**Hand-over after the visit to the rehabilitation clinics**

They want a powered walking exoskeleton for both legs, used with two forearm crutches. It is for people who can stand and bear weight but whose hips and knees are too weak to walk far. It assists them; it does not carry them. It goes over trousers and ordinary shoes.

**Wearers:** 1.60 to 1.90 m, up to 80 kg. Hip joint to knee joint 380 to 460 mm, matched within 20 mm; knee to a cuff above the ankle 385 to 445 mm; hip breadth 310 to 400 mm; waist 850 to 1000 mm; thigh girth 430 to 550 mm. Some walk with their toes turned by up to 25°, and the pelvis sways 8° each way. The frame must not fight either.

**Assistance:** 12 Nm steady and 40 Nm for 2 s at each hip and knee; 100°/s at the hip, 200°/s at the knee. Hip from 25° back to 95° forward, knee from straight to 95°, never more than 3° past straight.

**Safety:** IEC 80601-2-78. Straight knees must lock if power fails, and a helper must be able to free them. An emergency stop is needed.

**Size and mass:** they sit in armchairs, so rigid parts may stand out at most 60 mm from the knee and 95 mm from hip and thigh. Cables are excepted. 13 kg complete, with crutches.

**Duty:** one hour of walking per charge, indoors, dry, up to 25 °C. Therapists change the battery without tools.

**Business:** 60 a year, made to order. Build cost at most €20,000.

**Who makes it:** a small firm for medical and special machines, with a sewing room, CNC machines, sheet-metal work, printers and electronics assembly. Outside suppliers do casting, moulding, composites, extrusion, gear cutting, thermoforming, heat treatment and painting.

## Design

## What the wearer asks of the frame

The peak is 40 Nm at any joint; the drives chosen below are reckoned to reach 41. The thigh band sits 208 mm below the hip axis in the shortest thigh, so it pushes with 41 / 0.208 = 197 N. That is the hip drive alone. In standing up, the knee drive turns the thigh the same way with up to 41 Nm more. How thigh band and knee wrap share this, and what it adds to the thigh's twist, the turn lock and the waist arms, must be worked out before release. The band's force must return to the trunk. The wearer's own legs carry the weight, so there is no foot plate and no ankle joint.

## Fitting four drives into a slim leg

| Choice | Option | At the brief's limits | Result |
|---|---|---|---|
| Drive position | Motor and reducer on the joint axis | 91 mm long, 105 with a brake; the knee allows 60 | Out |
| | Knee motor in the shin | Its weight swings with the shin, and power leads must cross the knee | Out |
| | Both motors upright in the thigh, bevel gears at the joints | 87 mm at the hip, 50 at the knee | Chosen |
| Thigh length | Telescoping | At most 3 mm lies between the drives at 376 mm, so rails, duct and covers would have to overlap beside the motors | Out |
| | Four built sizes, 376 to 466 mm | At most 15 mm off | Chosen |
| Hip turn | Free hinge | 197 N × 0.068 m = 13 Nm swings the leg frame round | Out |
| | Set to the gait and locked | ±30° | Chosen |
| Cooling | Through the thigh's walls | 0.08 m² × 10 W/m²K = 0.8 W/K: 54 K rise at 43 W | Out |
| | Fan and fins | 2.3 W/K, an estimate: 19 K | Chosen |

A 54 mm square motor centred on the knee's rod would reach 27 mm toward the leg, through the back plate. A pair of 17-tooth, module 1 gears moves it 17 mm outward. A shaft inside the rod takes the drive down to the bevel pair.

## One drive, used four times

A 10:1 planetary reducer and a 15:36 bevel pair give 24:1.

| | Needed | Available |
|---|---|---|
| Steady torque | 12 Nm | 0.62 × 24 × 0.85 = 12.6 Nm |
| Peak, 2 s | 40 Nm | 2.0 × 24 × 0.85 = 41 Nm |
| Reducer, steady / peak | 6.2 / 20 Nm | 8 / 24 Nm |
| Motor speed at 200°/s | 800 rpm | 17 V of the 29.6 V supply |

At the peak the pinion carries 17 Nm at a mean radius of 9.6 mm, which is 1.8 kN on its teeth. I estimate 470 MPa at the root. That calls for case-hardened teeth, well supported. Each reducer shaft therefore runs on past its gear into a needle bearing.

## Knees that lock and can be freed

A spring-applied brake on each knee motor closes without power. It holds 1.4 × 24 = 34 Nm at the knee, and gear friction lifts that toward 40 Nm. That carries wearer and machine, 95 kg, up to 36 mm off the knee axis (34 Nm / 932 N), which a straight knee should keep to. On a bent knee, 95 kg acting 100 mm off the axis gives 93 Nm, so the wearer is slowed and not held. A stronger brake would overload the gears. The backpack therefore has a handle, by which a helper holds the wearer from rising to sitting down again. It is a 20 mm bar between the two spines, which run on through the top of the shell. With the wearer's 80 kg and the machine's 15 kg on it, each spine is bent by 466 N × 36.5 mm = 17.0 Nm, which makes about 140 MPa at the screw holes of the shoulder straps. The slowed descent is to be tested with an 80 kg dummy, and with it how well belt and straps hold the wearer. A ring-headed screw in the thigh's front lifts the brake by hand.

The knee's hard stops are the ends of its case wall, 1° past each end of travel. At the hip a 6 mm pin runs in an arc slot.

## Carrying the thigh's twist

The band's 197 N act 54 mm off the back plate and twist the thigh by 10.6 Nm. Two rails and the plate join the knee block to the hip case and carry it; the covers carry nothing. The rear rail has two windows for the cooling fins, with strips only 6.5 mm wide beside them. It is 7075, while the front rail can be 5052.

The knee case and its hollow rod are one piece of 7075. With the load at the calf band, the section through the rod's pin holes sees 54 Nm / 423 mm³ = 130 MPa.

The shin has no drive in it, so it can slide 70 mm on a 20 × 2 tube and be clamped on the wearer.

## Getting hip torque into the trunk

The hip axis lies 0.20 m from the middle of the waist arm's rear straight. By the hip drive alone, each arm is twisted by up to 41 + 197 × 0.20 = 80 Nm. Through its adjusting slots, an 8 mm arm of 7075 sees about 160 MPa of shear, equivalent to 280 MPa against a yield near 460. At 6 mm it would reach about 430.

A 50 mm belt alone would press on the wearer with 80 / 0.05 = 1.6 kN a side. Two spines in the backpack take the torque up to shoulder straps 185 mm higher, where it needs about 430 N.

The sway hinge moves 10° outward and 12° inward from upright. Two polyurethane buffers centre it at 4° inward, the slope of a thigh, and from there a stop at 10° would leave only 6° of the 8° inward.

The turn is locked by an M6 clamping lever, 23 mm from the turn axis. Pulled with 100 N at 45 mm, it clamps with about 3.75 kN. At a friction of 0.12 its two faces hold 2 × 0.12 × 3.75 kN × 23 mm = 21 Nm, against the 13 Nm with which the hip drive alone swings the leg frame. It must be tight again before the wearer sits down, stands up or walks, as the hip drives push in all three.

## Making sixty a year

The nylon parts come in at least 16 shapes. At perhaps €8,000 a mould, tools would add over €2,000 to each machine of the first year. They are sintered instead. One motor and one reducer, with a longer shaft at the knee, serve all joints, so 240 of each are bought a year.

| Pieces | Material | Process and what it asks |
|---|---|---|
| Knee cases, tongues, hip links, brackets | 7075-T6 | Milled; bores open to the cutter |
| Hip swivels | 7075-T6 | Turned, then milled |
| Hip cases and their lids, knee blocks, motor housings, saddles | 6061-T6 | Milled |
| Handle | 6061-T6 | Turned |
| Rear rails, thigh and shin plates, waist band, spines | 7075-T6 | Laser-cut flat |
| Hip arms | 7075-T6 | Laser-cut, rolled to a wide bend, slots milled |
| Front rails, keepers, back panel | 5052-H32 | Laser-cut |
| Hip, knee and rotor shafts | 42CrMo4 | Turned, journals ground |
| Drive shafts, spur gears | 16MnCr5 | Hobbed, case-hardened |
| Caps, drums, gear shields, ducts, battery holder | PA12 | Sintered; free of draft |
| Thigh and shin channels | ABS | Sheet bent hot; constant section |
| Pack shell | ABS | Vacuum-formed; sloping sides |
| Bands, belt, straps | Fabric | Cut and sewn |
| Pads | Foam | Cut |

Motors, reducers, bevel gears, brakes, bearings, seals, fans, battery, turn levers, buckles and crutches are bought.

## Power, stop and cables

The 29.6 V, 6 Ah battery holds 178 Wh. Using 150 Wh at 119 W gives over 75 minutes. It sits in a well behind a door with two thumb screws.

A latching stop button breaks the line that holds the supply relay and enables the drive boards, so the motors go dead and the brakes close. The right crutch carries a button that is held to walk; the left one halts the walk.

One 13 mm conduit a side runs from backpack to thigh, and another loops behind the knee. No lead passes through a joint.

## Assembly and service

Motors and knees are built as bench units. The knee is bonded and pinned into its block, then rails join it to the hip drive. The front rail brings the drive board with it; back plate, fins and covers follow. The shin goes on next, and the finished leg hangs from the waist. Each hip arm and bracket are reamed together and stay a pair. Pads peel off to reach the cover screws, and the hip cable's gland stays on the back plate when the cover comes away.

## Check against the brief

| Target | Verdict |
|---|---|
| 12 / 40 Nm | Not shown: 12.6 / 41 Nm rest on an assumed efficiency of 0.85, and the peak needs 0.83. To be measured at the knee, which has a gear pair more; if it falls short, the motors must be stronger. Strength of the load path to be tested |
| 100 and 200°/s | To be tested under load |
| Travel | Met: hip 30° back to 105° forward, knee 0 to 105°, stops 1 to 1.5° beyond |
| Thigh and shin length | Met: 15 mm off at worst; cuff at 381 to 451 mm |
| Hip breadth | **Missed at the widest:** 306 to 406 mm between pads with upright legs, but at the 4° rest each pad sits 111 × sin 4° = 8 mm further in, which leaves 390 mm. Each hip arm needs at least 5 mm more travel |
| Waist and thigh girth | Met: at 1000 and 550 mm over 40 mm of each tail is left |
| Toe turn, sway | Turn met: 30° each way. Sway met in angle only: from its rest at 4° it has 14° outward and 12 − 4 = 8° inward; the buffers' push on the wearer to be tested, and the hip pad's: 111 mm below the sway axis it comes 111 × (sin 12° − sin 4°) = 15 mm further in than at rest, and its foam is 12 mm thick. The arms must be set wider by what the foam can't give, and for the widest hips their travel must grow by that too |
| Stand-out | Met with the legs set straight ahead: 50 mm at the knee, 87 mm at the hip. With the toes turned 25° the housing's corner stands out further, 64 mm from the turn axis + 35 mm to the pad's face = 99 mm, which is over the 95. The legs are therefore set straight for sitting, by the hand lever on each turn lock; the fit to be tested in the chairs |
| Knee lock | Holds 34 Nm; to be tested on straight knees. A bent knee is only braked |
| Knee release, emergency stop | Met: release screw on each thigh, stop button on the backpack |
| 13 kg | **Missed:** about 15.0 kg. Four full-torque drives and a stiff waist cost the difference, and there is no cheap cure. Can the clinics accept the extra 2 kg? |
| One hour | Met by calculation: over 75 minutes |
| 25 °C | About 44 °C at rated torque, with torque cut back from 48 °C; to be tested |
| Battery change | Met: no tools |
| IEC 80601-2-78 | To be tested |
| €20,000 | Not costed; served by shared drives and tool-free nylon parts. To be added up from suppliers' prices before release |

Nobody should stand up or walk in the machine before the slowed descent is tested.

design.py (build123d, millimetres) builds the pieces and their assembly, and ends with product, the parts list, where each made piece names the folder of its shop programs. Its other words: bodies: what moves as one, the first standing still; joins: how the copies of a body hold; joints: a tree, each at 0 in the pose drawn; stops: copies that meet at the end of a range; couples: gears, screws, belts and cables; cables: drawn only; order: each copy with the way it comes from, and how far; show: about six seconds of the product at work; stands: false if it is held, hung or bolted down; mounted: what a wall, door or bench holds; bends: pressed aside as the other moves; yearly: how many are made in a year; spec: the ratings, loads, sizes and flows of such a product; drives: what moves each axis; tolerances: datums, sizes and fits that matter, by piece. Part 1 of 4:

FILE: design.py
"""Lower-limb walking exoskeleton: driven hips and knees, a hip turn that is set and locked, a sprung hip sway, a backpack battery and two forearm crutches.

Leg pieces are drawn in the left leg's axes: X outward, Y backward, Z up the rod, origin on the knee axis.
"""
import functools
from collections import defaultdict
from math import acos, atan2, cos, degrees, hypot, pi, radians, sin, sqrt, tan

from build123d import *


# ---------------------------------------------------------------- skeleton
LEFT, RIGHT = 1, -1
THIGH_SIZES = (376, 406, 436, 466)  # hip axis to knee axis, built to the wearer's measure; the sizes differ in rails, ducts, thigh plates, liners and channels
HIP_HEIGHT, HIP_Z = 850, THIGH_SIZES[0]
HIP_SPAN, WIDEN = 384, 50  # between the turn axes: 330 clear between the hip links, and 430 with both hip arms slid out
POSE = {LEFT: dict(turn=3.5, sway=7.5, hip=3, knee=6), RIGHT: dict(turn=29, sway=9, hip=-6.5, knee=13)}  # turn and sway count inward
HIP_RANGE, KNEE_RANGE, OVERRUN = (-30, 105), (0, 105), 1  # the hard stops lie OVERRUN past each end
ROD_D, ROD_BORE = 20, 16

# ---------------------------------------------------------------- fits and threads
LEAD_IN, SLIP, PLAY, PRINT_GAP, END_GAP = 0.4, 0.04, 0.1, 0.3, 0.5
JOURNAL, PIN_PRESS, BUSH_PRESS = 0.01, 0.02, 0.06  # interference of ground journals (k5 or m5; the seats are H7), dowels and bushes
CUP_PRESS, RACEWAY = 0.025, 0.005  # a drawn needle cup sits in an R6 bore and runs on an h6 journal: so much under size
# Every screw in metal goes in with medium-strength thread locker, but for the turn levers, which are greased
PITCH = {3: 0.5, 4: 0.7, 5: 0.8, 6: 1.0}
CLEAR = {3: 3.4, 4: 4.5, 5: 5.5, 6: 6.6}
CLINCH_HOLE, STANDOFF_HOLE, STANDOFF_H, INSERT_D = {4: 5.4, 5: 6.4}, 4.2, 6, 5  # clinch nuts and standoffs are of the hardened kind, which seats in 7075
BEARINGS = {"688": (8, 16, 5, 10.6), "6902": (15, 28, 7, 19.2), "6804": (20, 32, 7, 23.8)}  # bore, outside, width, inner ring; all have rubber seals
HK1010, HK0709 = (10, 14, 10), (7, 11, 9)  # bore, outside, width
SHANK_SEAL, NOSE_SEAL, SEAL_LIP = (10, 14, 3), (7, 11, 2), 0.3  # the sealing rings that share their bores, and how far a shaft opens a lip

# ---------------------------------------------------------------- housings
SHEET, WALL, BACK = 2, 2, -14
FLOOR = BACK + SHEET
PLATE_BREAK, PANEL_BREAK = 0.3, 0.2  # the rims of thigh and shin plates and of the back panel are broken so much on both faces
THIGH_HALF, THIGH_OUT, THIGH_LOW, THIGH_TOP = 53, 47, 84, HIP_Z + 48
SHIN_HALF, SHIN_OUT, SHIN_TOP, SHIN_LOW = 48, 39, -48, -343
CORNER_R, DOME_H, DOME_R, DOME_EDGE, COLLAR_H = 8, 47, 45, 6, 28
COLLAR = WALL + PRINT_GAP
HIP_CAP_LOW, HIP_CAP_LAP, HIP_CAP_COLLAR = HIP_Z - 64, 23, (THIGH_HALF + COLLAR, THIGH_OUT + COLLAR, 10)
from_hip = lambda *rows: [(HIP_Z + z, *rest) for z, *rest in rows]  # z, half width, outer face, corner
HIP_CAP_ROWS = from_hip((-39, 54.3, 48.3, 10), (-20, 53.7, 47.7, 12), (0, 50, 45, 15), (20, 43, 38, 16), (36, 32, 28, 15), (45, 21, 16, 11), (THIGH_TOP - HIP_Z, 13, 7, 7))
HIP_CAP_ROOM = from_hip((-41, 51, 45, 6), (-20, 51, 45, 9), (0, 48, 43, 13), (20, 40.5, 36, 14), (35, 30, 26, 13), (43, 19.5, 14.5, 9), (46, 11, 5, 5))
THIGH_CHANNEL = (THIGH_LOW + DOME_H + WALL + END_GAP, HIP_CAP_LOW + HIP_CAP_LAP - END_GAP)
SHIN_CHANNEL = (SHIN_LOW + DOME_H + WALL + END_GAP, SHIN_TOP - DOME_H - WALL - END_GAP)
BOSS_D, BOSS_H, BOSS_END, BOSS_SIDE, BOSS_WEB, HIP_BOSS = 11, 10, 33, 17, (3, 16), (46.5, HIP_Z - 26)
GLAND_D, GLAND_FLANGE, CONDUIT_D = 20, 26, 13
THIGH_GLAND, SHIN_GLAND, HIP_GLAND = (21, 113), (7, -81), (17, HIP_Z - 86)  # x, z; the ends of the knee conduit pass each other at full bend
GLAND_PANEL_R, GLAND_PANEL_LAP, GLAND_PANEL_SCREWS = 16, 3, [(THIGH_HALF - 8.5, z) for z in (-12, 12)]  # the hip gland stays on the plate when the channel comes off
TAB_HALF, TAB_LOW = 19, -412  # carries the ankle cuff

# ---------------------------------------------------------------- motor and reducer, along z from the reducer's output face
MOTOR_X, MOTOR_SQUARE, MOTOR_CORNER, TIE = 17, 54, 4, 22
REDUCER_RATIO, REDUCER_END, OUT_PILOT, OUT_SHOULDER, IN_PILOT, PILOT_H = 10, 38, 28, 3, 30, 2
STATOR_D, STATOR_BORE, STACK, END_TURN_D, END_TURN = 50, 30.6, (48, 74), 47, 5
ROTOR_D, ROTOR_BORE, ROTOR_Z = 30, 16, (47, 75)
FRONT_BEARING_Z, REAR_BEARING_Z, HOUSING_END, SHIELD_END, ROOM_D, LIP_D = 37, 82, 84, 91, 48, 13
LEAD_SLOT, LEAD_Z, BONDED_SEAT = (10, 9), 78, 16 + SLIP / 2  # the rotor's bearings are set in retaining compound
STUB_D, STUB_FLAT, STUB_START, STUB_END = 6, 2.5, 27, 98
ROTOR_STEPS = [(STUB_D - SLIP / 2, FRONT_BEARING_Z), (8 + JOURNAL / 2, 42), (10, 45), (19, ROTOR_Z[0]), (ROTOR_BORE - SLIP, ROTOR_Z[1]), (10, REAR_BEARING_Z), (8 + JOURNAL / 2, 87), (STUB_D - SLIP / 2, STUB_END)]  # diameter, up to z
BRAKE_D, BRAKE_END, BRAKE_PCD, BRAKE_NM = 52, 105, 42, 1.4  # it slips at 34 to 40 Nm on the knee, under the peak that the gears are sized for
RELEASE_Z, RELEASE_THREAD, RELEASE_LONG, RELEASE_TURNS = 100, 7.6, 30, (-9, 2)  # two turns of the screw lift the brake's armature, and the knee is free without power
RELEASE_HEAD = (16, 3)  # flush in the thigh's front, which looks up at a wearer who sits or lies; its ring folds out
MOTOR_NM, MOTOR_PEAK_NM, EFFICIENCY = 0.62, 2.0, 0.85

# ---------------------------------------------------------------- gears
# A gear shop cuts the bevel pair to these sizes. At the 2 s peak its teeth carry 1.8 kN: 470 MPa at the root, over a rim of 1.1 tooth depths.
# The gear rooms are closed with liquid gasket and packed with semi-fluid grease. Every gear is set in retaining compound, which fills the room on its hexagon.
BEVEL_M, PINION_TEETH, WHEEL_TEETH, BEVEL_FACE, BEVEL_SHIFT, BACKLASH = 1.5, 15, 36, 8.5, 0.4, 0.08
PINION_Z, WHEEL_Z = (19, 28), (8, 16)  # front and back faces, from the cones' apex
WHEEL_HUB, WHEEL_RECESS = 24, 11.4
SPUR_M, SPUR_TEETH, SPUR_FACE = 1, 17, 15
SMALL_HEX, BIG_HEX, HEX_SHORT = 8, 17, 0.2  # a hexagon ends HEX_SHORT inside its hub, so that the end screw clamps
HEX_BLANK, HEX_CORNER = 8.7, 1.2  # the small hexagon is milled on this round, and the hardened gears have round corners for it
NOSE_GAP = 0.4  # each reducer's shaft runs on past its gear into a needle bearing; this nose is 1 under the gear's bore, which passes it freely
NOSE_END = OUT_SHOULDER + SPUR_FACE + NOSE_GAP + HK0709[2]
GEAR_BORE, WHEEL_BORE = SMALL_HEX + SLIP, BIG_HEX + SLIP  # leaves room for what the quench moves them
SHAFT_HEX = BIG_HEX - 2 * SLIP  # on hip and knee shaft: 0.08 of room in the broached hubs, 0.12 in the hardened wheels

# ---------------------------------------------------------------- knee
DRUM_D, DRUM_X, KNEE_CAP_T, RIM_SCREW_X, RIM_PAD, RIM_ANGLES = 72, (-17, 26.8), 1.5, -11, 0.3, (30, 180)
DRUM_BAND, DRUM_SLIT = (0.6, 7), (168, 1.2, 13)  # the band under the cap: height, width; the slit in front: angle, width, end
CASE_D, CASE_X, CASE_FLOOR, CASE_LEDGE, CAVITY_D, HUB_ROOM = 69, (-15.5, 17), -6, 5.9, 56, 32.4
CASE_FLAT, ROOF_HALF, ROOT_R, ROOT_NOTCH = CASE_D / 2, 15, 4, 26  # the shank stands with a fillet on a roof 5.4 thick, under a low hump of the drum
POCKET_HALF, POCKET_Z, POCKET_X, POCKET_R = 14, (18.2, PINION_Z[1] + 1 + PLAY), -13.8, 4  # round the pinion
LID_T, LID_BOSS, LID_END, LID_SPIGOT, LID_PCD, LID_ANGLES, DRUM_PCD = 4, 34, 26.3, (52, 1.5), 62.5, (-42, 42, 90, 138), 46
TONGUE_X, TONGUE_HUB, TONGUE_BOSS, BLADE_END, NECK_R, SPIGOT_TOP, SPIGOT_END, SPIGOT_R, PIN_Z = 5.5, 29, 23, -37, 3, -43, -71, 0.8, -63
SLOT_HALF, SHIELD_T, SEAL, BRUSH_BASE = -CASE_FLOOR, 1, (WHEEL_HUB, 30, 4), 3  # a brush shuts the tongue's slot, and a shield with a lip seal the gear room
KNEE_FACE, KNEE_SHOULDER = 140, 13  # the knee reducer's output face; its shaft reaches down past the drive shaft's top bearing
DRIVER_Z, SPUR_TOP = KNEE_FACE - KNEE_SHOULDER - SPUR_FACE, KNEE_FACE - KNEE_SHOULDER
SPUR_Z = DRIVER_Z - 1  # the driven gear reaches lower, so that the driver's teeth pass over its thrust washer
ROD_TOP, SHANK_STEP, SHANK_END_D, SHANK_PIN_Z, CROSS_PIN = SPUR_Z - 1 - PLAY, 104, 19.4, 93, 4  # the gear passes the shank's seat
SHANK_STEPS = [(ROD_D - SLIP, SHANK_STEP), (SHANK_END_D - SLIP, ROD_TOP)]
UPPER_CUP_Z, TOP_CUP_Z, NOSE_CUP_Z = ROD_TOP - END_GAP - HK1010[2], SPUR_TOP + END_GAP, DRIVER_Z - NOSE_GAP - HK0709[2]  # the driven gear runs between two needle bearings, the driver between its reducer and a third
SHANK_SEAL_Z, NOSE_SEAL_Z = UPPER_CUP_Z - END_GAP - SHANK_SEAL[2], NOSE_CUP_Z - END_GAP - NOSE_SEAL[2]  # a seal under each lower one keeps the grease in
KNEE_NOSE_END = KNEE_FACE - NOSE_SEAL_Z + 0.4
DRIVE_STEPS = [(HEX_BLANK, PINION_Z[1]), (HK1010[0] - RACEWAY, SPUR_Z), (SPUR_M * (SPUR_TEETH + 2), SPUR_TOP), (HK0709[0] - RACEWAY, SPUR_TOP + HK0709[2])]
DRIVE_FILLETS, CENTRE_R = (1, 0.5), 1.5  # under and over the driven gear, which is cut on its shaft; the centres that it is ground between
WHEEL_WASHER, SHIM, END_DISC, SUNK_HEAD = 1, 0.5, (19, 1.5), 11.2  # one screw clamps tongue, wheel, washer, shim and bearing on the knee shaft
KNEE_BEARINGS = (-14, WHEEL_Z[1] + WHEEL_WASHER + SHIM)  # a 6804 and a 6902 begin here
KNEE_STEPS = [(20 + JOURNAL, KNEE_BEARINGS[0] + 7), (23.5, -TONGUE_X), (19.8, WHEEL_Z[1] - HEX_SHORT), (15 + JOURNAL, KNEE_BEARINGS[1] + 7 - HEX_SHORT)]
SHAFT_BORE, SHAFT_SINK = (12, 16), 8.6
POT_D, POT_T, PEG_D, PEG_FLAT, PEG_SET, PEG_OUT = 11, 4, 4, 1.5, 4, 5  # a peg in the knee reducer's nose turns the potentiometer
KNEE_POT_Z, SEAL_LIP_D = NOSE_SEAL_Z - 1 - POT_T, 9  # a lip lies between seal and potentiometer
BLOCK_LOW, BLOCK_POT, BLOCK_MID, BLOCK_TOP = 88, 95, 108, KNEE_FACE - 10
BLOCK_FLANGE, BLOCK_HALF, BLOCK_BOSS, POT_BOSS, BLOCK_CORNER = 4, 19, 25, 17, 6.2
GEAR_ROOM, GEAR_FLOOR = 20, DRIVER_Z - NOSE_GAP  # round the driver
BLOCK_SCREWS = [(s * 15, z) for s in (-1, 1) for z in (101, (BLOCK_TOP + KNEE_FACE) / 2)]
CLAMP_LONG, CLAMP_X, CLAMP_EAR, CLAMP_SLIT, KEY_HOLE, PLUG_BARB = 18, 17, 10, 1, 8, 0.5  # the shin is set on the wearer: a key reaches both clamps through plugged holes in its rear wall
SADDLE_SIDE, SADDLE_Y, SADDLE_THREAD = [(FLOOR, 18), (5, 18), (10, CLAMP_EAR), (22, CLAMP_EAR)], 14, 7.5
SHIN_CLAMPS, SHIN_TRAVEL = [sum(SHIN_CHANNEL) / 2 + s * 32 for s in (1, -1)], 70
ROD_STOP_Z = SHIN_CLAMPS[1] - (CLAMP_LONG + CROSS_PIN) / 2 - SHIN_TRAVEL  # a pin keeps the rod in the lower clamp
SHIN_ROD_END = ROD_STOP_Z - 6.5

# ---------------------------------------------------------------- hip, z from the hip axis
HIP_FACE, HIP_WALL, HIP_FLOOR, HIP_BEARING_X, PINION_BAY = -(PINION_Z[0] + SPUR_FACE + OUT_SHOULDER), 8, 0, -10.5, 16
POST_Y, POST_HALF, POST_X, POST_PITCH = 39, 11, 22, 6.5
POST_MID = (CAVITY_D / 2 + POST_Y) / 2
HIP_CASE_HALF = [(MOTOR_SQUARE / 2, HIP_FACE), (MOTOR_SQUARE / 2, -24), (POST_Y, -POST_HALF), (POST_Y, POST_HALF), (13, 31)]
HIP_LID_T, HIP_LID_END, HIP_LID_LOW, HIP_LID_BOSS, OUTER_BEARING_X = 4, 33, HIP_FACE + HIP_WALL + PLAY, (22.5, 18), 25
LUG_HALF, LUG_END, LUG_CHAMFER, LUG_Z = 9, MOTOR_X - WHEEL_Z[0] + 0.4, 4, (NOSE_GAP - PINION_Z[0], HIP_FACE + NOSE_END)  # carries the reducer's nose
COVER, COVER_END, COVER_SCREWS = (2 * HIP_LID_BOSS[0], 32), 36.5, [(-18.5, 0), (18.5, 0)]
HIP_CASE_SCREWS = [(s * y, z) for s in (-1, 1) for y, z in ((POST_MID, 0), (12, HIP_FACE + HIP_WALL / 2))]
STOP_R, STOP_D, STOP_SLOT, STOP_DEPTH = 23, 6, 6.4, 6.5
STOP_MID, STOP_HALF = sum(HIP_RANGE) / 2, (HIP_RANGE[1] - HIP_RANGE[0]) / 2 + OVERRUN
LINK_X, LINK_LOW, LINK_CORNER, LINK_HALF, LINK_BEND, FORK_HALF = (-26, -17), -29, 22, 25, 6, 15
SWAY_X, FORK_UNDER, FORK_DEPTH, SWAY_PIN = 1, 92, 12, 8  # the fork reaches out over the hip cap, and leaves a finger over 25 at full bend
SWAY_Z = FORK_UNDER + 7 + FORK_DEPTH
HIP_SHAFT_X = LINK_X[0] + HEX_SHORT
HIP_STEPS = [(19.8, LINK_X[1]), (20 + JOURNAL, HIP_BEARING_X + 7), (23.5, MOTOR_X - WHEEL_Z[1]), (19.8, MOTOR_X - WHEEL_Z[0] - HEX_SHORT), (15 + JOURNAL, OUTER_BEARING_X + 7), (PEG_D - SLIP, COVER_END - 0.5)]
SLEEVE_D, SPACER_D = 18.6, 13
SWAY_RANGE, SWAY_REST, STOP_FACE = (-10, 12), 4, 17  # inward counts up; flat faces, the inner one from STOP_FACE on, end the sway, and two buffers centre it at the slope of a thigh
stop_face_z = lambda x, sway: -(x * sin(radians(sway)) + FORK_DEPTH) / cos(radians(sway))  # where the fork's floor lies at that sway
HEAD_D, HEAD_HALF, HEAD_Z, HEAD_CONE, SPINDLE_D, SPINDLE_FLATS = 54, FORK_HALF - 1 - PLAY, (round(stop_face_z(-STOP_FACE, SWAY_RANGE[1]), 2), 12), -1, 20, 15  # z from the sway axis
SPINDLE_R, SPINDLE_RING, SPINDLE_BORE = 2.5, (25.1, 35, 2.5), (8, 58)  # the spindle takes the hip's torque as bending: a ring bridges its fillet
SWAY_BUSH, TURN_BUSH = (SWAY_PIN, 15, 10, 1), (SPINDLE_D, 30, 15, 1.5)  # bore, flange, length, wall
BUFFER, BUFFER_X, BUFFER_PRELOAD, BUFFER_ROOM, BUFFER_RECESS = (8, 13), 11, 0.5, 11, 1  # at the stop a buffer is a quarter shorter, and has swollen to 9.3
BUFFER_SEATS = [(s * BUFFER_X, round(BUFFER[1] - BUFFER_PRELOAD - FORK_DEPTH - s * BUFFER_X * tan(radians(SWAY_REST)), 1)) for s in (-1, 1)]  # x, z
BARREL_D, WAIST_H, TAIL_T, TAIL_END, TAIL_SCREWS = 31, 50, 12, 61, [(x, z) for x in (33, 53) for z in (12, 38)]
TAIL_DOWEL, TAIL_DOWELS = (6, 16), [(x, WAIST_H / 2) for x in (27, 53)]  # two dowels pass the hip's torque to the arm; the faces between are bare metal
BRACKET_Z = HEAD_Z[1] + SPINDLE_RING[2] + TURN_BUSH[3] + PLAY
STOP_PLATE_Z, STOP_PLATE_T = BRACKET_Z + WAIST_H + TURN_BUSH[3], 4
SWIVEL_TOP = STOP_PLATE_Z + STOP_PLATE_T - HEX_SHORT
TURN_HALF, TURN_LOCK_R, TURN_LOCK_DEPTH, TURN_SLOT = 30, 23, 12, 6.8  # the turn is set to the wearer's gait, or straight for sitting, and locked by a lever's screw in the turn stop's slot
TURN_LEVER = (45, 13, 16)  # its arm, hub and screw

# ---------------------------------------------------------------- rails and boards
RAIL_W, RAIL_Z, RAIL_SCREW_X = 52, (BLOCK_TOP - 1, HIP_Z - 27), (6, 28)
REAR_RAIL_W = MOTOR_SQUARE  # cut from the thigh plate's sheet: the strips beside its fin windows carry the thigh band's twist
RAIL_SCREW_Z = ((BLOCK_TOP + KNEE_FACE) / 2, HIP_Z + HIP_FACE + HIP_WALL / 2)
RAIL_WINDOWS = [(143, 162), (187, 295), (315, HIP_Z - 43)]
PCB_T, BOARD_CORNER, BOARD_HOLE, DRIVE_BOARD, DRIVE_BOARD_Z = 1.6, 2, 3.2, (196, 48), 239
DRIVE_HOLES = [(x, y) for x in (-93, 22, 93) for y in (-19.5, 19.5)]
KNEE_LEADS, BRAKE_LEAD = KNEE_FACE + LEAD_Z - DRIVE_BOARD_Z, KNEE_FACE + RELEASE_Z - DRIVE_BOARD_Z
HIP_LEADS = THIGH_SIZES[0] + HIP_FACE - LEAD_Z - DRIVE_BOARD_Z  # one board for all sizes: in a longer thigh the hip's leads run down under it to this hole
DRIVE_WAYS = [(KNEE_LEADS, 14), (HIP_LEADS, 14), (BRAKE_LEAD, 6.5)]  # x and diameter of the holes: two pass an MR30 plug, one the release screw
DRIVE_PLUGS = {"knee motor": (-37, 0), "knee hall": (-40, 17), "brake": (-14, -18), "hip motor": (39, 0), "hip hall": (42, 17), "supply": (73, 15.7), "bus": (79, -17), "hip angle": (96, -9), "shin": (-96, 6), "knee angle": (-96, -6), "fan": (8, -19)}  # the sockets' mouths
BRIDGES, GAP_PAD = {"knee": -64.5, "hip": 66.5}, (11, 16, 0.8)  # the two bridge chips lie under the board, and give their heat to the rail
SHIN_BOARD, SHIN_BOARD_AT, SHIN_HOLES = (56, 28), (28, -124), [(-23, -9), (-23, 9), (23, -9), (23, 9)]
SHIN_PLUGS = {"thigh": (26, 0)}
POWER_BOARD, POWER_BOARD_Y, POWER_HOLES = (110, 100), 115, [(x, y) for x in (-50, 50) for y in (-45, 45)]
POWER_PLUGS = {"battery": (0, -42), "left": (-46, -30), "right": (46, -30), "left bus": (-47, 3), "right bus": (47, 3), "stop": (34, 6), "main": (-22, 12), "charge": (-36, 10), "left aerial": (-6, 44), "right aerial": (20, 44)}

# ---------------------------------------------------------------- cooling
# A fan draws air through the thigh's rear wall and blows it both ways through fins that are bonded to the motors: 2.3 W/K, or 19 K at their rated torque.
# Rear rail and duct shut this air way off from gears and board.
FIN_T, FIN_PITCH, FIN_H, FIN_COUNT, FIN_LONG, FIN_ROOM = 0.2, 1.6, 23, 26, 40, 41
FIN_Z = (KNEE_FACE + REDUCER_END + FIN_LONG / 2, HIP_Z + HIP_FACE - REDUCER_END - FIN_LONG / 2)
FAN, FAN_T, FAN_BORE, FAN_HUB, FAN_STANDOFF_H, FAN_Z = 40, 10, 38, 18, 10, sum(FIN_Z) / 2
FAN_HOLES = [(x, y) for x in (-16, 16) for y in (-16, 16)]
DUCT_WALL, DUCT_LONG, DUCT_H, DUCT_NOTCH = 1.2, FIN_Z[1] - FIN_Z[0] + FIN_LONG + 22, THIGH_HALF - WALL - PRINT_GAP - MOTOR_SQUARE / 2 - SHEET, 2
VENT_W, VENT_PITCH, VENT_X = 4, 6, [(MOTOR_X + s * 3.5, MOTOR_X + s * 16) for s in (-1, 1)]
VENT_Z = [FAN_Z + s * (first + VENT_PITCH * k) for s in (-1, 1) for first in (VENT_PITCH / 2, DUCT_LONG / 2 - 2.5 * VENT_PITCH) for k in range(3)]

# ---------------------------------------------------------------- soft goods
WEB_W, WEB_T, WRAP_T, PAD = 38, 1.5, 3, (76, 50, 8)
THIGH_BAND, THIGH_BAND_Z = (68, 53, 6), 168  # radius, its centre from the back plate, corner
CALF_BAND, CALF_BAND_Z = (50, 43, 8), -285
WRAP_ROWS = [(-152, -12, 49, 51), (-118, -11.5, 53, 55), (-80, -12.5, 56, 58), (-40, -18, 55, 57), (-6, -19, 55, 55)]  # z, outer side, half sizes
CUFF_Z, CUFF_ROWS = -381, [(-36, -4, 44, 49), (0, -4.5, 42, 47), (36, -4, 44, 49)]
CUFF_STRAP_ARC, BUCKLE_BAR, BUCKLE_T, BAND_BUCKLE, BIG_BUCKLE = 100, 4, 6, 20, 54  # a buckle's size is the pitch of its bars
# Each band is sewn round one bar of its buckle and drawn back round the other; the tail lies on it by hook tape. With 40 of it left,
# the thigh band lets out to 570, the knee band to 450, the calf band to 360 and the belt to 1060
BAND_HEM, BUCKLE_ANGLE, TAILS = 18, 70, {"thigh": 215, "knee": 170, "calf": 115, "belt": 315}
LAP_T, LAP_END = 2, -30  # the knee wrap closes by a lap over its front, and lets out by 100
LONG_KEEPER, SHORT_KEEPER, KEEPER_END, KEEPER_W = 68, 32, 5.5, 34  # pitch of the two screws
SMALL_PAD, HIP_PAD, HIP_PAD_Z, HIP_PAD_HOLE = (48, 42, 8), (2 * LINK_HALF + 6, 128, 12), 32, 24  # foam lies between the wearer and every keeper, screw head and link
LINER_Z, THIGH_PAD, SHIN_PAD, BACK_PADS = (THIGH_BAND_Z + PAD[1] / 2 + 1, HIP_Z - 40), 116, sum(SHIN_CLAMPS) / 2, (28, 150)
GROMMET_D, GROMMET_T, GROMMET_GRIP = 26, 8, 0.3  # seals the shin cap round the rod

# ---------------------------------------------------------------- waist and backpack
WAIST_T, WAIST_BACK, WAIST_HALF = 6, 122, 112
ARM_T, ARM_START, ARM_END, ARM_SLOT, ARM_SCREW_X = 8, 20, 10, 6, 102  # each hip arm slides between band and back panel, and four screws clamp it
WAIST_Z = HIP_HEIGHT + SWAY_Z + BRACKET_Z
BELT_T, BELT_R, BELT_FLAT = 2, 110, 40  # it is drawn tight through a buckle in front
PANEL, PANEL_T, PACK_Z = (256, 406), 1, HIP_HEIGHT + 177
PACK_BASE, PACK_CREST, CREST_Y, PACK_DEPTH, PACK_EDGE, PACK_T = (226, 376), (166, 200), 45, 110, 20, 1.9
CREASE_AT, CREASE_FOOT, CREASE_RIDGE = (65, 30), (40, 120), (12, 2.5, 96)  # along each side: y and depth; its foot; the ridge's shift, height and length
PACK_SCREWS = [(x, y) for x in (-120.5, 120.5) for y in (-165, 10, 165)]
SPINE_X, SPINE_W, SPINE_DEEP, SPINE_Y = 70, 10, (16, 11), (WAIST_Z - PACK_Z, 181)  # two spines carry the hips' torque from the band to the shoulder straps
HANDLE_D, HANDLE_AT = 20, (238, 42)  # a helper's handle joins the spines' upper ends; y and depth leave 40 for the fingers before the wearer's back
BAND_ROWS = (12, 38)
SPINE_SCREWS, ARM_SCREWS = ([(s * x, z) for s in (-1, 1) for z in BAND_ROWS] for x in (SPINE_X, ARM_SCREW_X))
SOUND_HOLES, SOUND_D = [(y, 25) for y in (132, 140, 148)], 4  # beside the buzzer
PACK_GLAND, BUTTONS, CHARGE_SOCKET, BUTTON_D, SOCKET_D = (-90, 38), (-52, 55), (-10, 55), 16, 8  # y and depth on a side of the shell
BATTERY, BATTERY_Y, BATTERY_STEP, BATTERY_PLUG = (72, 78, 105), 9, (18, 24), (16, 8, 16)  # it is changed through a door; its plug and finger grip lie in a step under it
HOLDER_SCREW, HOLDER_FOOT, HOLDER_EAR, HOLDER_WALL, HOLDER_WINDOW = 44, 22, 5, 1.6, (50, 84)
DOOR, DOOR_T, THUMB_HEAD = (112, 96), 3, (16, 4)
AERIAL, AERIAL_AT = (10, 36, 0.3), (-40, 75)  # one inside each side wall, far enough from the back panel to see its crutch past it
STRAP_Y, STRAP_TAB, STRAP_SPAN, SHOULDER_R, CHEST, STRAP_SLOPE = 160, 25, 130, 115, (22, 10), 70  # CHEST: above and below the buckle
STRAP_HEM, STRAP_TAIL, SHOULDER_PAD = 20, 150, (60, 8, 130)  # the tail lets the strap out; the pad's width, thickness and arc

# ---------------------------------------------------------------- crutches
CRUTCHES = {LEFT: ((252, 185), (4, 1.5, 22)), RIGHT: ((-296, 58), (-1.5, -1, 8))}  # tip; lean forward, lean sideways, turn
CRUTCH_D, CRUTCH_LEG_D, COLLAR_Z, SOCKET_Z, GRIP_Z, GRIP_LONG, ARM_CUFF = 22, 19, 240, 680, 765, 120, (28, 930)
GRIP_BUTTON = (24, 14)  # a radio button under each thumb: the left one halts the walk, the right one is held to walk
CRUTCH_HOLES, CRUTCH_DRAIN = [310 + 21 * k for k in range(9)], (3, 76)
GRIP_SHIELD, SHIELD_LONG = [(14, -23), (20, 22)], 6  # the end of the grip, wider at the top

UP, DOWN = (Align.CENTER, Align.CENTER, Align.MIN), (Align.CENTER, Align.CENTER, Align.MAX)


# ================================================================ features
def facing(axis, at):
    """The plane at that coordinate whose normal is the axis ("+X", "-Z", ...)."""
    plane = {"X": Plane.YZ, "Y": Plane.XZ.reverse(), "Z": Plane.XY}[axis[1]].offset(at)
    return plane if axis[0] == "+" else plane.reverse()


def on(axis, at, points):
    """Places on that plane, each given by its two other coordinates."""
    k = "XYZ".index(axis[1])
    return [Plane(origin=(*p[:k], at, *p[k:]), z_dir=facing(axis, at).z_dir).location for p in points]


def polar(r, angle):
    return r * cos(radians(angle)), r * sin(radians(angle))


def bore(places, d, depth, lead_in=0.0):
    with Locations(*places):
        Cylinder(d / 2, depth, align=DOWN, mode=Mode.SUBTRACT)
        if lead_in:
            Cone(d / 2, d / 2 + lead_in, lead_in, align=DOWN, mode=Mode.SUBTRACT)


def tapped(places, m, depth):
    """A blind thread, drilled three pitches deeper."""
    bore(places, m, depth)
    bore(places, m - PITCH[m], depth + 3 * PITCH[m])


def hexagon(af, corner=0):
    with BuildSketch() as outline:
        RegularPolygon(af / 2, 6, major_radius=False, rotation=30)
        if corner:
            fillet(outline.vertices(), corner)
    return outline.sketch


def mill_hexagon(af, z0, z1):
    with BuildSketch(Plane.XY.offset(z0)) as waste:
        Circle(af)
        add(hexagon(af), mode=Mode.SUBTRACT)
    extrude(waste.sketch, z1 - z0, mode=Mode.SUBTRACT)


def mill_flat(x, z0, z1):
    with Locations((x, 0, z0)):
        Box(10, 20, z1 - z0, align=(Align.MIN, Align.CENTER, Align.MIN), mode=Mode.SUBTRACT)


def shaft_outline(start, steps):
    """(r, z) along a stepped shaft, with a lead-in on every outer corner that has room for one."""
    points, radii = [], [0, *(d / 2 for d, _ in steps), 0]
    for k, (d, end) in enumerate(steps):
        r = d / 2
        points += [(r - LEAD_IN, start), (r, start + LEAD_IN)] if r - radii[k] > 2 * LEAD_IN else [(r, start)]
        points += [(r, end - LEAD_IN), (r - LEAD_IN, end)] if r - radii[k + 2] > 2 * LEAD_IN else [(r, end)]
        start = end
    return points


def spin(points):
    """Revolves an (r, z) outline about z."""
    with BuildSketch(Plane.XZ) as half:
        Polygon(*points, align=None)
    revolve(half.sketch, Axis.Z)


def spin_shaft(start, steps):
    spin([(0, start), *shaft_outline(start, steps), (0, steps[-1][1])])


def round_root(part, d, z, r):
    """Fillets the corner in which a shank of that diameter meets its shoulder at z."""
    fillet([e for e in part.edges().filter_by(GeomType.CIRCLE) if abs(e.radius - d / 2) < SLIP and abs(e.arc_center.Z - z) < SLIP], r)


def ring_outline(inner, outer, z0, z1, c=0.3):
    a, b = inner / 2, outer / 2
    return [(a + c, z0), (b - c, z0), (b, z0 + c), (b, z1 - c), (b - c, z1), (a + c, z1), (a, z1 - c), (a, z0 + c)]


def walk(start, heading, moves):
    """Point and heading after each move of a centre line: a length, or (angle to the left, radius)."""
    spots = [(Vector(*start), heading)]
    for move in moves:
        p, h = spots[-1]
        angle, r = move if isinstance(move, tuple) else (0, 0)
        chord = 2 * r * sin(radians(abs(angle) / 2)) if angle else move
        spots.append((p + Vector(*polar(chord, h + angle / 2)), h + angle))
    return spots


def strip(start, heading, moves, t):
    """The edge-on outline of a strip of thickness t that follows the moves."""
    spots, sides = walk(start, heading, moves), []
    for side in (t / 2, -t / 2):
        at = [p + Vector(*polar(side, h + 90)) for p, h in spots]
        sides.append([Edge.make_tangent_arc(a, polar(1, h), b) if isinstance(move, tuple) else Edge.make_line(a, b) for a, b, (_, h), move in zip(at, at[1:], spots, moves)])
    ends = [Edge.make_line(sides[0][k] @ u, sides[1][k] @ u) for k, u in ((0, 0), (-1, 1))]
    return Face(Wire([*sides[0], *sides[1], *ends]))


def housing_section(z, half, out, corner, back=FLOOR):
    with BuildSketch(Plane.XY.offset(z)) as section:
        with Locations((back, 0)):
            Rectangle(out - back, 2 * half, align=(Align.MIN, Align.CENTER))
        fillet(section.vertices().group_by(Axis.X)[-1], corner)
    return section.sketch


def other_hand(part):
    with BuildPart() as mirrored:
        add(part)
        mirror(about=Plane.XZ, mode=Mode.REPLACE)
    return mirrored.part


# ================================================================ motor
TIE_HOLES = [(x, y) for x in (-TIE, TIE) for y in (-TIE, TIE)]
BRAKE_HOLES = [polar(BRAKE_PCD / 2, a) for a in (60, 180, 300)]


def motor_block(z0, z1):
    with BuildSketch(Plane.XY.offset(z0)) as square:
        RectangleRounded(MOTOR_SQUARE, MOTOR_SQUARE, MOTOR_CORNER)
        with Locations(*TIE_HOLES):
            Circle(CLEAR[4] / 2, mode=Mode.SUBTRACT)
    extrude(square.sketch, z1 - z0)


def make_motor_housing():
    with BuildPart() as housing:
        motor_block(REDUCER_END, HOUSING_END)
        spin([(0, REDUCER_END), *shaft_outline(REDUCER_END - PILOT_H, [(IN_PILOT - SLIP, REDUCER_END + 1)])[::-1], (0, REDUCER_END - PILOT_H)])
        mouth = on("+Z", HOUSING_END, [(0, 0)])
        bore(mouth, STATOR_D, HOUSING_END - STACK[0], LEAD_IN)
        bore(mouth, ROOM_D, HOUSING_END - FRONT_BEARING_Z - 5)
        bore(on("+Z", FRONT_BEARING_Z + 5, [(0, 0)]), BONDED_SEAT, 5)  # 688 seat
        bore(mouth, LIP_D, HOUSING_END)
        with Locations((STATOR_D / 2, 0, HOUSING_END)):
            Box(10, *LEAD_SLOT, align=DOWN, mode=Mode.SUBTRACT)
    return housing.part


def make_end_shield():
    with BuildPart() as shield:
        motor_block(HOUSING_END, SHIELD_END)
        spin([(0, HOUSING_END), *shaft_outline(REAR_BEARING_Z, [(STATOR_D - SLIP, HOUSING_END + 1)])[::-1], (0, REAR_BEARING_Z)])
        inside = on("-Z", REAR_BEARING_Z, [(0, 0)])
        bore(inside, BONDED_SEAT, 5 + PLAY, LEAD_IN)  # 688 seat
        bore(inside, LIP_D, 20)
        bore(on("+Z", SHIELD_END, BRAKE_HOLES), 3, 20)  # M3
    return shield.part


def make_rotor_shaft():
    with BuildPart() as shaft:
        spin_shaft(STUB_START, ROTOR_STEPS)
        mill_flat(STUB_FLAT, STUB_START, FRONT_BEARING_Z - 1)
        mill_flat(STUB_FLAT, SHIELD_END, STUB_END)
    return shaft.part


def d_hole(d, flat, z0, z1):
    with BuildSketch(Plane.XY.offset(z0)) as hole:
        Circle(d / 2)
        with Locations((flat + SLIP, 0)):
            Rectangle(d, d, align=(Align.MIN, Align.CENTER), mode=Mode.SUBTRACT)
    extrude(hole.sketch, z1 - z0, mode=Mode.SUBTRACT)


def make_stator():
    a, b, c = STATOR_BORE / 2, END_TURN_D / 2, STATOR_D / 2 - SLIP / 2
    with BuildPart() as stator:
        spin([(a + 1, STACK[0] - END_TURN), (b, STACK[0] - END_TURN), (b, STACK[0]), (c, STACK[0]), (c, STACK[1]), (b, STACK[1]), (b, STACK[1] + END_TURN + 2),
              (a + 1, STACK[1] + END_TURN + 2), (a + 1, STACK[1]), (a, STACK[1]), (a, STACK[0]), (a + 1, STACK[0])])
    return stator.part


def make_rotor():
    return make_ring(ROTOR_BORE, ROTOR_D, ROTOR_Z[1], ROTOR_Z[0])


def make_reducer_case():
    with BuildPart() as case:
        motor_block(0, REDUCER_END)
        with Locations((0, 0, -PILOT_H)):
            Cylinder((OUT_PILOT - SLIP) / 2, PILOT_H, align=UP)
        rear = on("+Z", REDUCER_END, [(0, 0)])
        bore(rear, IN_PILOT, PILOT_H + PLAY)
        bore(rear, 12 + PLAY, REDUCER_END + PILOT_H)
        bore(on("+Z", 25, [(0, 0)]), 42, 11)
    return case.part


def reducer_output(shoulder, reach):
    end, nose = -shoulder - SPUR_FACE + HEX_SHORT, (HK0709[0] - RACEWAY) / 2
    spin([(0, -reach), (nose - LEAD_IN, -reach), (nose, LEAD_IN - reach), (nose, end), (HEX_BLANK / 2, end), (HEX_BLANK / 2, -shoulder),
          (6, -shoulder), (6, 14 + PLAY), (20, 14 + PLAY), (20, 19), (0, 19)])
    mill_hexagon(SMALL_HEX - SLIP, end, -shoulder)


def make_reducer_output():
    with BuildPart() as carrier:
        reducer_output(OUT_SHOULDER, NOSE_END)
    return carrier.part


def make_knee_reducer_output():
    with BuildPart() as carrier:
        reducer_output(KNEE_SHOULDER, KNEE_NOSE_END)
        bore(on("-Z", -KNEE_NOSE_END, [(0, 0)]), PEG_D, PEG_SET)
    return carrier.part


def make_reducer_input():
    with BuildPart() as sun:
        spin([(0, 19 + PLAY), (7, 19 + PLAY), (7, 25 - PLAY), (6, 25 - PLAY), (6, FRONT_BEARING_Z - 1.5), (0, FRONT_BEARING_Z - 1.5)])
        d_hole(STUB_D, STUB_FLAT, STUB_START - 0.5, FRONT_BEARING_Z)
    return sun.part


def make_brake_body():
    with BuildPart() as brake:
        spin(ring_outline(14, BRAKE_D, SHIELD_END, BRAKE_END))
        bore(on("+Z", SHIELD_END + 5, [(0, 0)]), 37, 3)
        bore(on("+Z", BRAKE_END, BRAKE_HOLES), CLEAR[3], BRAKE_END - SHIELD_END)
        bore(on("+X", BRAKE_D / 2, [(0, RELEASE_Z)]), 5, RELEASE_THREAD)  # M5
    return brake.part


def make_release_screw():
    r, high = RELEASE_HEAD[0] / 2, RELEASE_HEAD[1]
    with BuildPart() as screw:
        spin([(0, -RELEASE_LONG), (1, -RELEASE_LONG), (2.5, 1.5 - RELEASE_LONG), (2.5, 0), (r, 0), (r, high), (0, high)])
        with BuildSketch(Plane.XY.offset(high)):  # the folded ring, with a gap for a fingernail
            Circle(r - 2)
            Circle(r - 4, mode=Mode.SUBTRACT)
            split(bisect_by=Plane.YZ)
            Rectangle(END_GAP, 2 * r)
        extrude(amount=-2, mode=Mode.SUBTRACT)
    return screw.part


def make_brake_disc():
    z = SHIELD_END
    with BuildPart() as disc:
        spin([(0, z + 0.5), (6, z + 0.5), (6, z + 2 + PLAY), (18, z + 2 + PLAY), (18, z + 5 - PLAY), (6, z + 5 - PLAY), (6, STUB_END), (0, STUB_END)])
        d_hole(STUB_D, STUB_FLAT, z, STUB_END)
    return disc.part


# ================================================================ gears
def tooth_gap(m, teeth, shift, backlash):
    """One gap of a 20 degree involute gear, about the x axis."""
    r, alpha = m * teeth / 2, radians(20)
    base, root, tip = r * cos(alpha), r - (1.25 - shift) * m, r + (1.2 + shift) * m
    half = lambda q: degrees((pi / 2 - 2 * shift * tan(alpha)) / teeth + backlash / (2 * r) - tan(alpha) + alpha + tan(acos(base / q)) - acos(base / q))
    low = max(base, root)
    flank = [polar(q, half(q)) for q in (low + (tip - low) * u for u in (0, 0.06, 0.2, 0.45, 0.7, 1))]
    foot = [polar(root, half(low))] if root < base - 0.01 else []
    flip = lambda points: [(x, -y) for x, y in points]
    with BuildSketch() as gap:
        with BuildLine():
            Spline(*flank)
            Spline(*flip(flank))
            Polyline(flank[0], *foot, *flip(foot), *flip(flank[:1]))
            Line(flank[-1], *flip(flank[-1:]))
        make_face()
    return gap.face()


def bevel_gear(teeth, mate, shift, faces, hub, back, hole, first_gap):
    """A straight bevel gear with its apex at the origin; hub and back are the (r, z) corners inside the toe and behind the heel."""
    cone, distance = atan2(teeth, mate), BEVEL_M * hypot(teeth, mate) / 2
    along, out = Vector(sin(cone), 0, cos(cone)), Vector(cos(cone), 0, -sin(cone))
    toe = 1 - BEVEL_FACE / distance
    corner = lambda height, k: ((p := (along * distance + out * height * BEVEL_M) * k).X, p.Z)
    heel = Plane(origin=along * distance - out * distance * tan(cone), x_dir=out, z_dir=along)
    section = heel * tooth_gap(BEVEL_M, teeth / cos(cone), shift, BACKLASH)
    gap = Solid.make_loft([scale(section, k, about=(0, 0, 0), mode=Mode.PRIVATE).faces()[0].outer_wire() for k in (toe - 0.05, 1.05)], ruled=True)
    with BuildPart() as gear:
        spin([(0, faces[0]), *hub, corner(shift - 1.4, toe), corner(1 + shift, toe), corner(1 + shift, 1), corner(shift - 1.5, 1), *back, (0, faces[1])])
        with PolarLocations(0, teeth, first_gap):
            add(gap, mode=Mode.SUBTRACT)
        extrude(Plane.XY.offset(faces[0]) * hole, faces[1] - faces[0], mode=Mode.SUBTRACT)
    return gear.part


def make_bevel_pinion():
    return bevel_gear(PINION_TEETH, WHEEL_TEETH, BEVEL_SHIFT, PINION_Z, [(6.5, PINION_Z[0])], [(9.2, PINION_Z[1])], hexagon(GEAR_BORE, HEX_CORNER), 180 / PINION_TEETH)


def make_bevel_wheel():
    hub = [(WHEEL_HUB / 2 - LEAD_IN, WHEEL_Z[0]), (WHEEL_HUB / 2, WHEEL_Z[0] + LEAD_IN), (WHEEL_HUB / 2, WHEEL_RECESS), (17, WHEEL_RECESS)]  # the lip seal runs on it
    return bevel_gear(WHEEL_TEETH, PINION_TEETH, -BEVEL_SHIFT, WHEEL_Z, hub, [(23, WHEEL_Z[1])], hexagon(WHEEL_BORE), 0)


def cut_spur_teeth(z0, z1):
    with BuildSketch(Plane.XY.offset(z0)) as gaps:
        with PolarLocations(0, SPUR_TEETH, 180 / SPUR_TEETH):
            add(tooth_gap(SPUR_M, SPUR_TEETH, 0, BACKLASH))
    extrude(gaps.sketch, z1 - z0, dir=(0, 0, 1), mode=Mode.SUBTRACT)


def make_spur_gear():
    with BuildPart() as gear:
        with BuildSketch():
            Circle(SPUR_M * (SPUR_TEETH + 2) / 2)
            add(hexagon(GEAR_BORE, HEX_CORNER), mode=Mode.SUBTRACT)
        extrude(amount=SPUR_FACE)
        cut_spur_teeth(0, SPUR_FACE)
    return gear.part


# ================================================================ knee
def arm_sweep(margin=0.0):
    """What the tongue's arm sweeps from stop to stop, seen along the knee axis."""
    a, b, half = KNEE_RANGE[0] - OVERRUN - 90, KNEE_RANGE[1] + OVERRUN - 90, ROD_D / 2 + margin
    edge = lambda angle, side, r: Vector(*polar(r, angle)) + Vector(*polar(half, angle + 90 * side))
    with BuildSketch() as swept:
        Polygon((0, 0), edge(a, -1, 0), edge(a, -1, DRUM_D), polar(DRUM_D, (a + b) / 2), edge(b, 1, DRUM_D), edge(b, 1, 0), align=None)
    return swept.sketch


def lid_holes(angles):
    return [polar(LID_PCD / 2, 90 + a) for a in angles]


def rim_places(r, angles):
    """Places on a round of the knee drum; the angle counts from the rear upward."""
    return [Plane(origin=(RIM_SCREW_X, *polar(r, a)), x_dir=(1, 0, 0), z_dir=(0, *polar(1, a))).location for a in angles]


ALL_LID_ANGLES = sorted({s * a for a in LID_ANGLES for s in (-1, 1)})
SHANK_PINS = lambda y: on("-Y", -y, [(0, SHANK_PIN_Z)]) + on("+Y", y, [(0, SHANK_PIN_Z)])
RIM_SIDE = lambda side: [a if side == LEFT else 180 - a for a in RIM_ANGLES]


def pinion_pocket(x):
    with BuildSketch(facing("+X", x)) as pocket:
        with Locations((0, sum(POCKET_Z) / 2)):
            RectangleRounded(2 * POCKET_HALF, POCKET_Z[1] - POCKET_Z[0], POCKET_R)
    return pocket.sketch


def case_outline(x, d):
    """A round with two shoulders that run up to the flat under the shank."""
    corner = (ROOF_HALF * d / CASE_D, d / 2)
    side = [polar(d / 2, 90 - 2 * degrees(atan2(*corner))), corner]
    with BuildSketch(facing("+X", x)) as outline:
        with BuildLine():
            roof = Polyline(*side, *((-y, z) for y, z in side[::-1]))
            ThreePointArc(roof @ 1, (0, -d / 2), roof @ 0)
        make_face()
    return outline.sketch


@functools.cache
def make_left_knee_case():
    with BuildPart() as case:
        extrude(case_outline(CASE_X[0], CASE_D), CASE_X[1] - CASE_X[0])
        spin([(0, CASE_FLAT), (SHANK_STEPS[0][0] / 2, CASE_FLAT), *shaft_outline(CASE_FLAT, SHANK_STEPS)[2:], (0, ROD_TOP)])
        round_root(case, SHANK_STEPS[0][0], CASE_FLAT, ROOT_R)
        bore(on("+X", CASE_X[1], [(0, 0)]), CAVITY_D, CASE_X[1] - CASE_LEDGE)
        with BuildSketch(facing("+X", CASE_FLOOR)):
            Circle(HUB_ROOM / 2)
            add(arm_sweep())
        extrude(amount=DRUM_D, mode=Mode.SUBTRACT)
        extrude(pinion_pocket(POCKET_X), DRUM_D, mode=Mode.SUBTRACT)
        floor = on("+X", CASE_FLOOR, [(0, 0)])
        bore(floor, 32, CASE_FLOOR - KNEE_BEARINGS[0])  # 6804 seat
        bore(floor, 28, 12)
        bore(on("+Z", ROD_TOP, [(0, 0)]), HK1010[1] - CUP_PRESS, ROD_TOP - POCKET_Z[1])
        bore(SHANK_PINS(ROD_D / 2), CROSS_PIN + PLAY, 5)
        tapped(on("+X", CASE_X[1], lid_holes(LID_ANGLES)), 3, 8)
        tapped(rim_places(CASE_D / 2, RIM_ANGLES), 3, 6)
    return case.part


def make_right_knee_case():
    return other_hand(make_left_knee_case())


LID_OUTSIDE = [(LID_BOSS / 2 - LEAD_IN, LID_END), (LID_BOSS / 2, LID_END - LEAD_IN), (LID_BOSS / 2, CASE_X[1] + LID_T), (CASE_D / 2, CASE_X[1] + LID_T), (CASE_D / 2, CASE_X[1]),
               ((CAVITY_D - SLIP) / 2, CASE_X[1]), ((CAVITY_D - SLIP) / 2, CASE_X[1] - LID_SPIGOT[1] + LEAD_IN), ((CAVITY_D - SLIP) / 2 - LEAD_IN, CASE_X[1] - LID_SPIGOT[1])]
LID_SEAT = KNEE_BEARINGS[1] + 7 + PLAY
LID_INSIDE = [(LID_SPIGOT[0] / 2, CASE_X[1] - LID_SPIGOT[1]), (LID_SPIGOT[0] / 2, CASE_X[1]), (14 + LEAD_IN, CASE_X[1]), (14, CASE_X[1] + LEAD_IN), (14, LID_SEAT), (12, LID_SEAT)]  # 6902 seat
DRUM_SCREWS = [(0, -DRUM_PCD / 2), (0, DRUM_PCD / 2)]


def make_knee_lid():
    with BuildPart() as lid:
        spin([*LID_OUTSIDE, *LID_INSIDE, (12, LID_END)])
        bore(on("+Z", LID_END, lid_holes(ALL_LID_ANGLES)), CLEAR[3], 20)
        bore(on("+Z", LID_END, DRUM_SCREWS), 3, 20)  # M3
    return lid.part

@functools.cache
def make_left_gear_shield():
    """A floor under the bevel wheel with the lip seal's collar, and a rim that closes the case's wall above the tongue and carries the brush."""
    with BuildPart() as shield:
        with BuildSketch(facing("+X", CASE_LEDGE)):
            Circle(CASE_D / 2 - BRUSH_BASE)
            add(arm_sweep(-PLAY), mode=Mode.INTERSECT)
        extrude(amount=CASE_X[1] - PLAY - CASE_LEDGE)
        with BuildSketch(facing("+X", CASE_LEDGE)):
            Circle(CAVITY_D / 2 - PLAY)
        extrude(amount=SHIELD_T)
        bore(on("+X", CASE_X[1], [(0, 0)]), CAVITY_D + PRINT_GAP, CASE_X[1] - CASE_LEDGE - SHIELD_T)
        with BuildSketch(facing("+X", CASE_LEDGE + SHIELD_T)):
            Circle(SEAL[1] / 2 + 1.2)
            Circle(SEAL[1] / 2, mode=Mode.SUBTRACT)
        extrude(amount=SEAL[2])
        bore(on("-X", CASE_LEDGE, [(0, 0)]), SEAL[0] + 2, SHIELD_T)
        extrude(pinion_pocket(CASE_LEDGE), SHIELD_T, mode=Mode.SUBTRACT)
    return shield.part


def make_right_gear_shield():
    return other_hand(make_left_gear_shield())


def brush(bend):
    """Its back lies under the lid, so that the bristles have 8 mm to bend in; their ends part round the tongue, wherever it stands."""
    r, root = CASE_D / 2, CASE_X[1] - PLAY - BRUSH_BASE
    with BuildPart() as strip_brush:
        for inner, outer, end in ((r - BRUSH_BASE, r, root + BRUSH_BASE), (r - 1.5, r - 0.5, CASE_FLOOR + PLAY)):  # back, bristles
            with BuildSketch(facing("+X", root)):
                Circle(outer)
                Circle(inner, mode=Mode.SUBTRACT)
                add(arm_sweep(-PRINT_GAP), mode=Mode.INTERSECT)
            extrude(amount=end - root)
        with BuildSketch(facing("+X", CASE_FLOOR)):
            Rectangle(ROD_D + 2 * PLAY, 2 * DRUM_D, rotation=bend)
        extrude(amount=CASE_LEDGE - CASE_FLOOR, mode=Mode.SUBTRACT)
    return strip_brush.part


def make_left_brush():
    return brush(POSE[LEFT]["knee"])


def make_right_brush():
    return other_hand(brush(POSE[RIGHT]["knee"]))


PEG_OUTLINE = [*shaft_outline(-PEG_OUT, [(PEG_D - SLIP, PEG_SET)])[:2], ((PEG_D - SLIP) / 2, PEG_SET)]


def make_sensor_peg():
    with BuildPart() as peg:
        spin([(0, -PEG_OUT), *PEG_OUTLINE, (0, PEG_SET)])
        mill_flat(PEG_FLAT, -PEG_OUT, 0)
    return peg.part


SPIGOT = shaft_outline(SPIGOT_END, [(ROD_BORE - SLIP, SPIGOT_TOP), (ROD_D, BLADE_END + 2)])[:4]


def make_tongue():
    with BuildPart() as tongue:
        spin([(0, SPIGOT_END), *SPIGOT[:3], (ROD_D / 2, SPIGOT_TOP), (ROD_D / 2, BLADE_END), (0, BLADE_END)])
        fillet(tongue.edges().filter_by(GeomType.CIRCLE).filter_by_position(Axis.Z, SPIGOT_TOP - 0.1, SPIGOT_TOP + 0.1).sort_by(SortBy.RADIUS)[0], SPIGOT_R)
        with BuildSketch(Plane.XZ):
            with Locations(*((s * (TONGUE_X + ROD_D / 2), BLADE_END) for s in (-1, 1))):
                RectangleRounded(ROD_D, 2 * NECK_R + 0.02, NECK_R)
        extrude(amount=ROD_D, both=True, mode=Mode.SUBTRACT)
        with BuildSketch(facing("+X", -TONGUE_X)) as outline:
            Circle(TONGUE_HUB / 2)
            Rectangle(ROD_D, -BLADE_END, align=(Align.CENTER, Align.MAX))
            fillet(outline.vertices().filter_by_position(Axis.Y, -TONGUE_HUB / 2, -1), 6)
        extrude(amount=2 * TONGUE_X)
        with BuildSketch(facing("+X", TONGUE_X)):
            Circle(TONGUE_BOSS / 2)
        extrude(amount=WHEEL_Z[0] - TONGUE_X)
        with BuildSketch(Plane.YZ):
            RegularPolygon(BIG_HEX / 2, 6, major_radius=False)
        extrude(amount=WHEEL_Z[0], both=True, mode=Mode.SUBTRACT)
        bore(on("+X", ROD_BORE / 2, [(0, PIN_Z)]), 3 - PIN_PRESS, ROD_BORE / 2 + 1)
    return tongue.part


def make_knee_shaft():
    start, end = KNEE_BEARINGS[0], KNEE_STEPS[-1][1]
    with BuildPart() as shaft:
        spin_shaft(start, KNEE_STEPS)
        mill_hexagon(SHAFT_HEX, KNEE_STEPS[1][1], KNEE_STEPS[2][1])
        bore(on("-Z", start, [(0, 0)]), *SHAFT_BORE)
        tapped(on("+Z", end, [(0, 0)]), 5, 12)
        bore(on("+Z", end, [(0, 0)]), 5, 2, (SHAFT_SINK - 5) / 2)
    return shaft.part


def make_end_disc():
    d, t = END_DISC
    with BuildPart() as disc:
        spin([(SUNK_HEAD / 2 - t, 0), (d / 2, 0), (d / 2, t), (SUNK_HEAD / 2, t)])
    return disc.part


DRIVE_START, DRIVE_END = PINION_Z[0] + HEX_SHORT, DRIVE_STEPS[-1][1]


def make_drive_shaft():
    with BuildPart() as shaft:
        spin([(0, DRIVE_START + CENTRE_R), (CENTRE_R, DRIVE_START), *shaft_outline(DRIVE_START, DRIVE_STEPS), (CENTRE_R, DRIVE_END), (0, DRIVE_END - CENTRE_R)])
        chamfer(shaft.edges().filter_by(GeomType.CIRCLE).filter_by_position(Axis.Z, PINION_Z[1] - PLAY, PINION_Z[1] + PLAY).sort_by(SortBy.RADIUS)[-1], LEAD_IN)  # leads it through the seal
        round_root(shaft, DRIVE_STEPS[1][0], SPUR_Z, DRIVE_FILLETS[0])
        round_root(shaft, DRIVE_STEPS[3][0], SPUR_TOP, DRIVE_FILLETS[1])
        mill_hexagon(SMALL_HEX - SLIP, DRIVE_START, PINION_Z[1])
        cut_spur_teeth(SPUR_Z, SPUR_TOP)
    return shaft.part


RAIL_SIDE_HOLES = lambda z: [p for s, axis in ((-1, "-Y"), (1, "+Y")) for p in on(axis, s * MOTOR_SQUARE / 2, [(x, z) for x in RAIL_SCREW_X])]
TIE_THREADS = [(MOTOR_X + x, y) for x, y in TIE_HOLES]
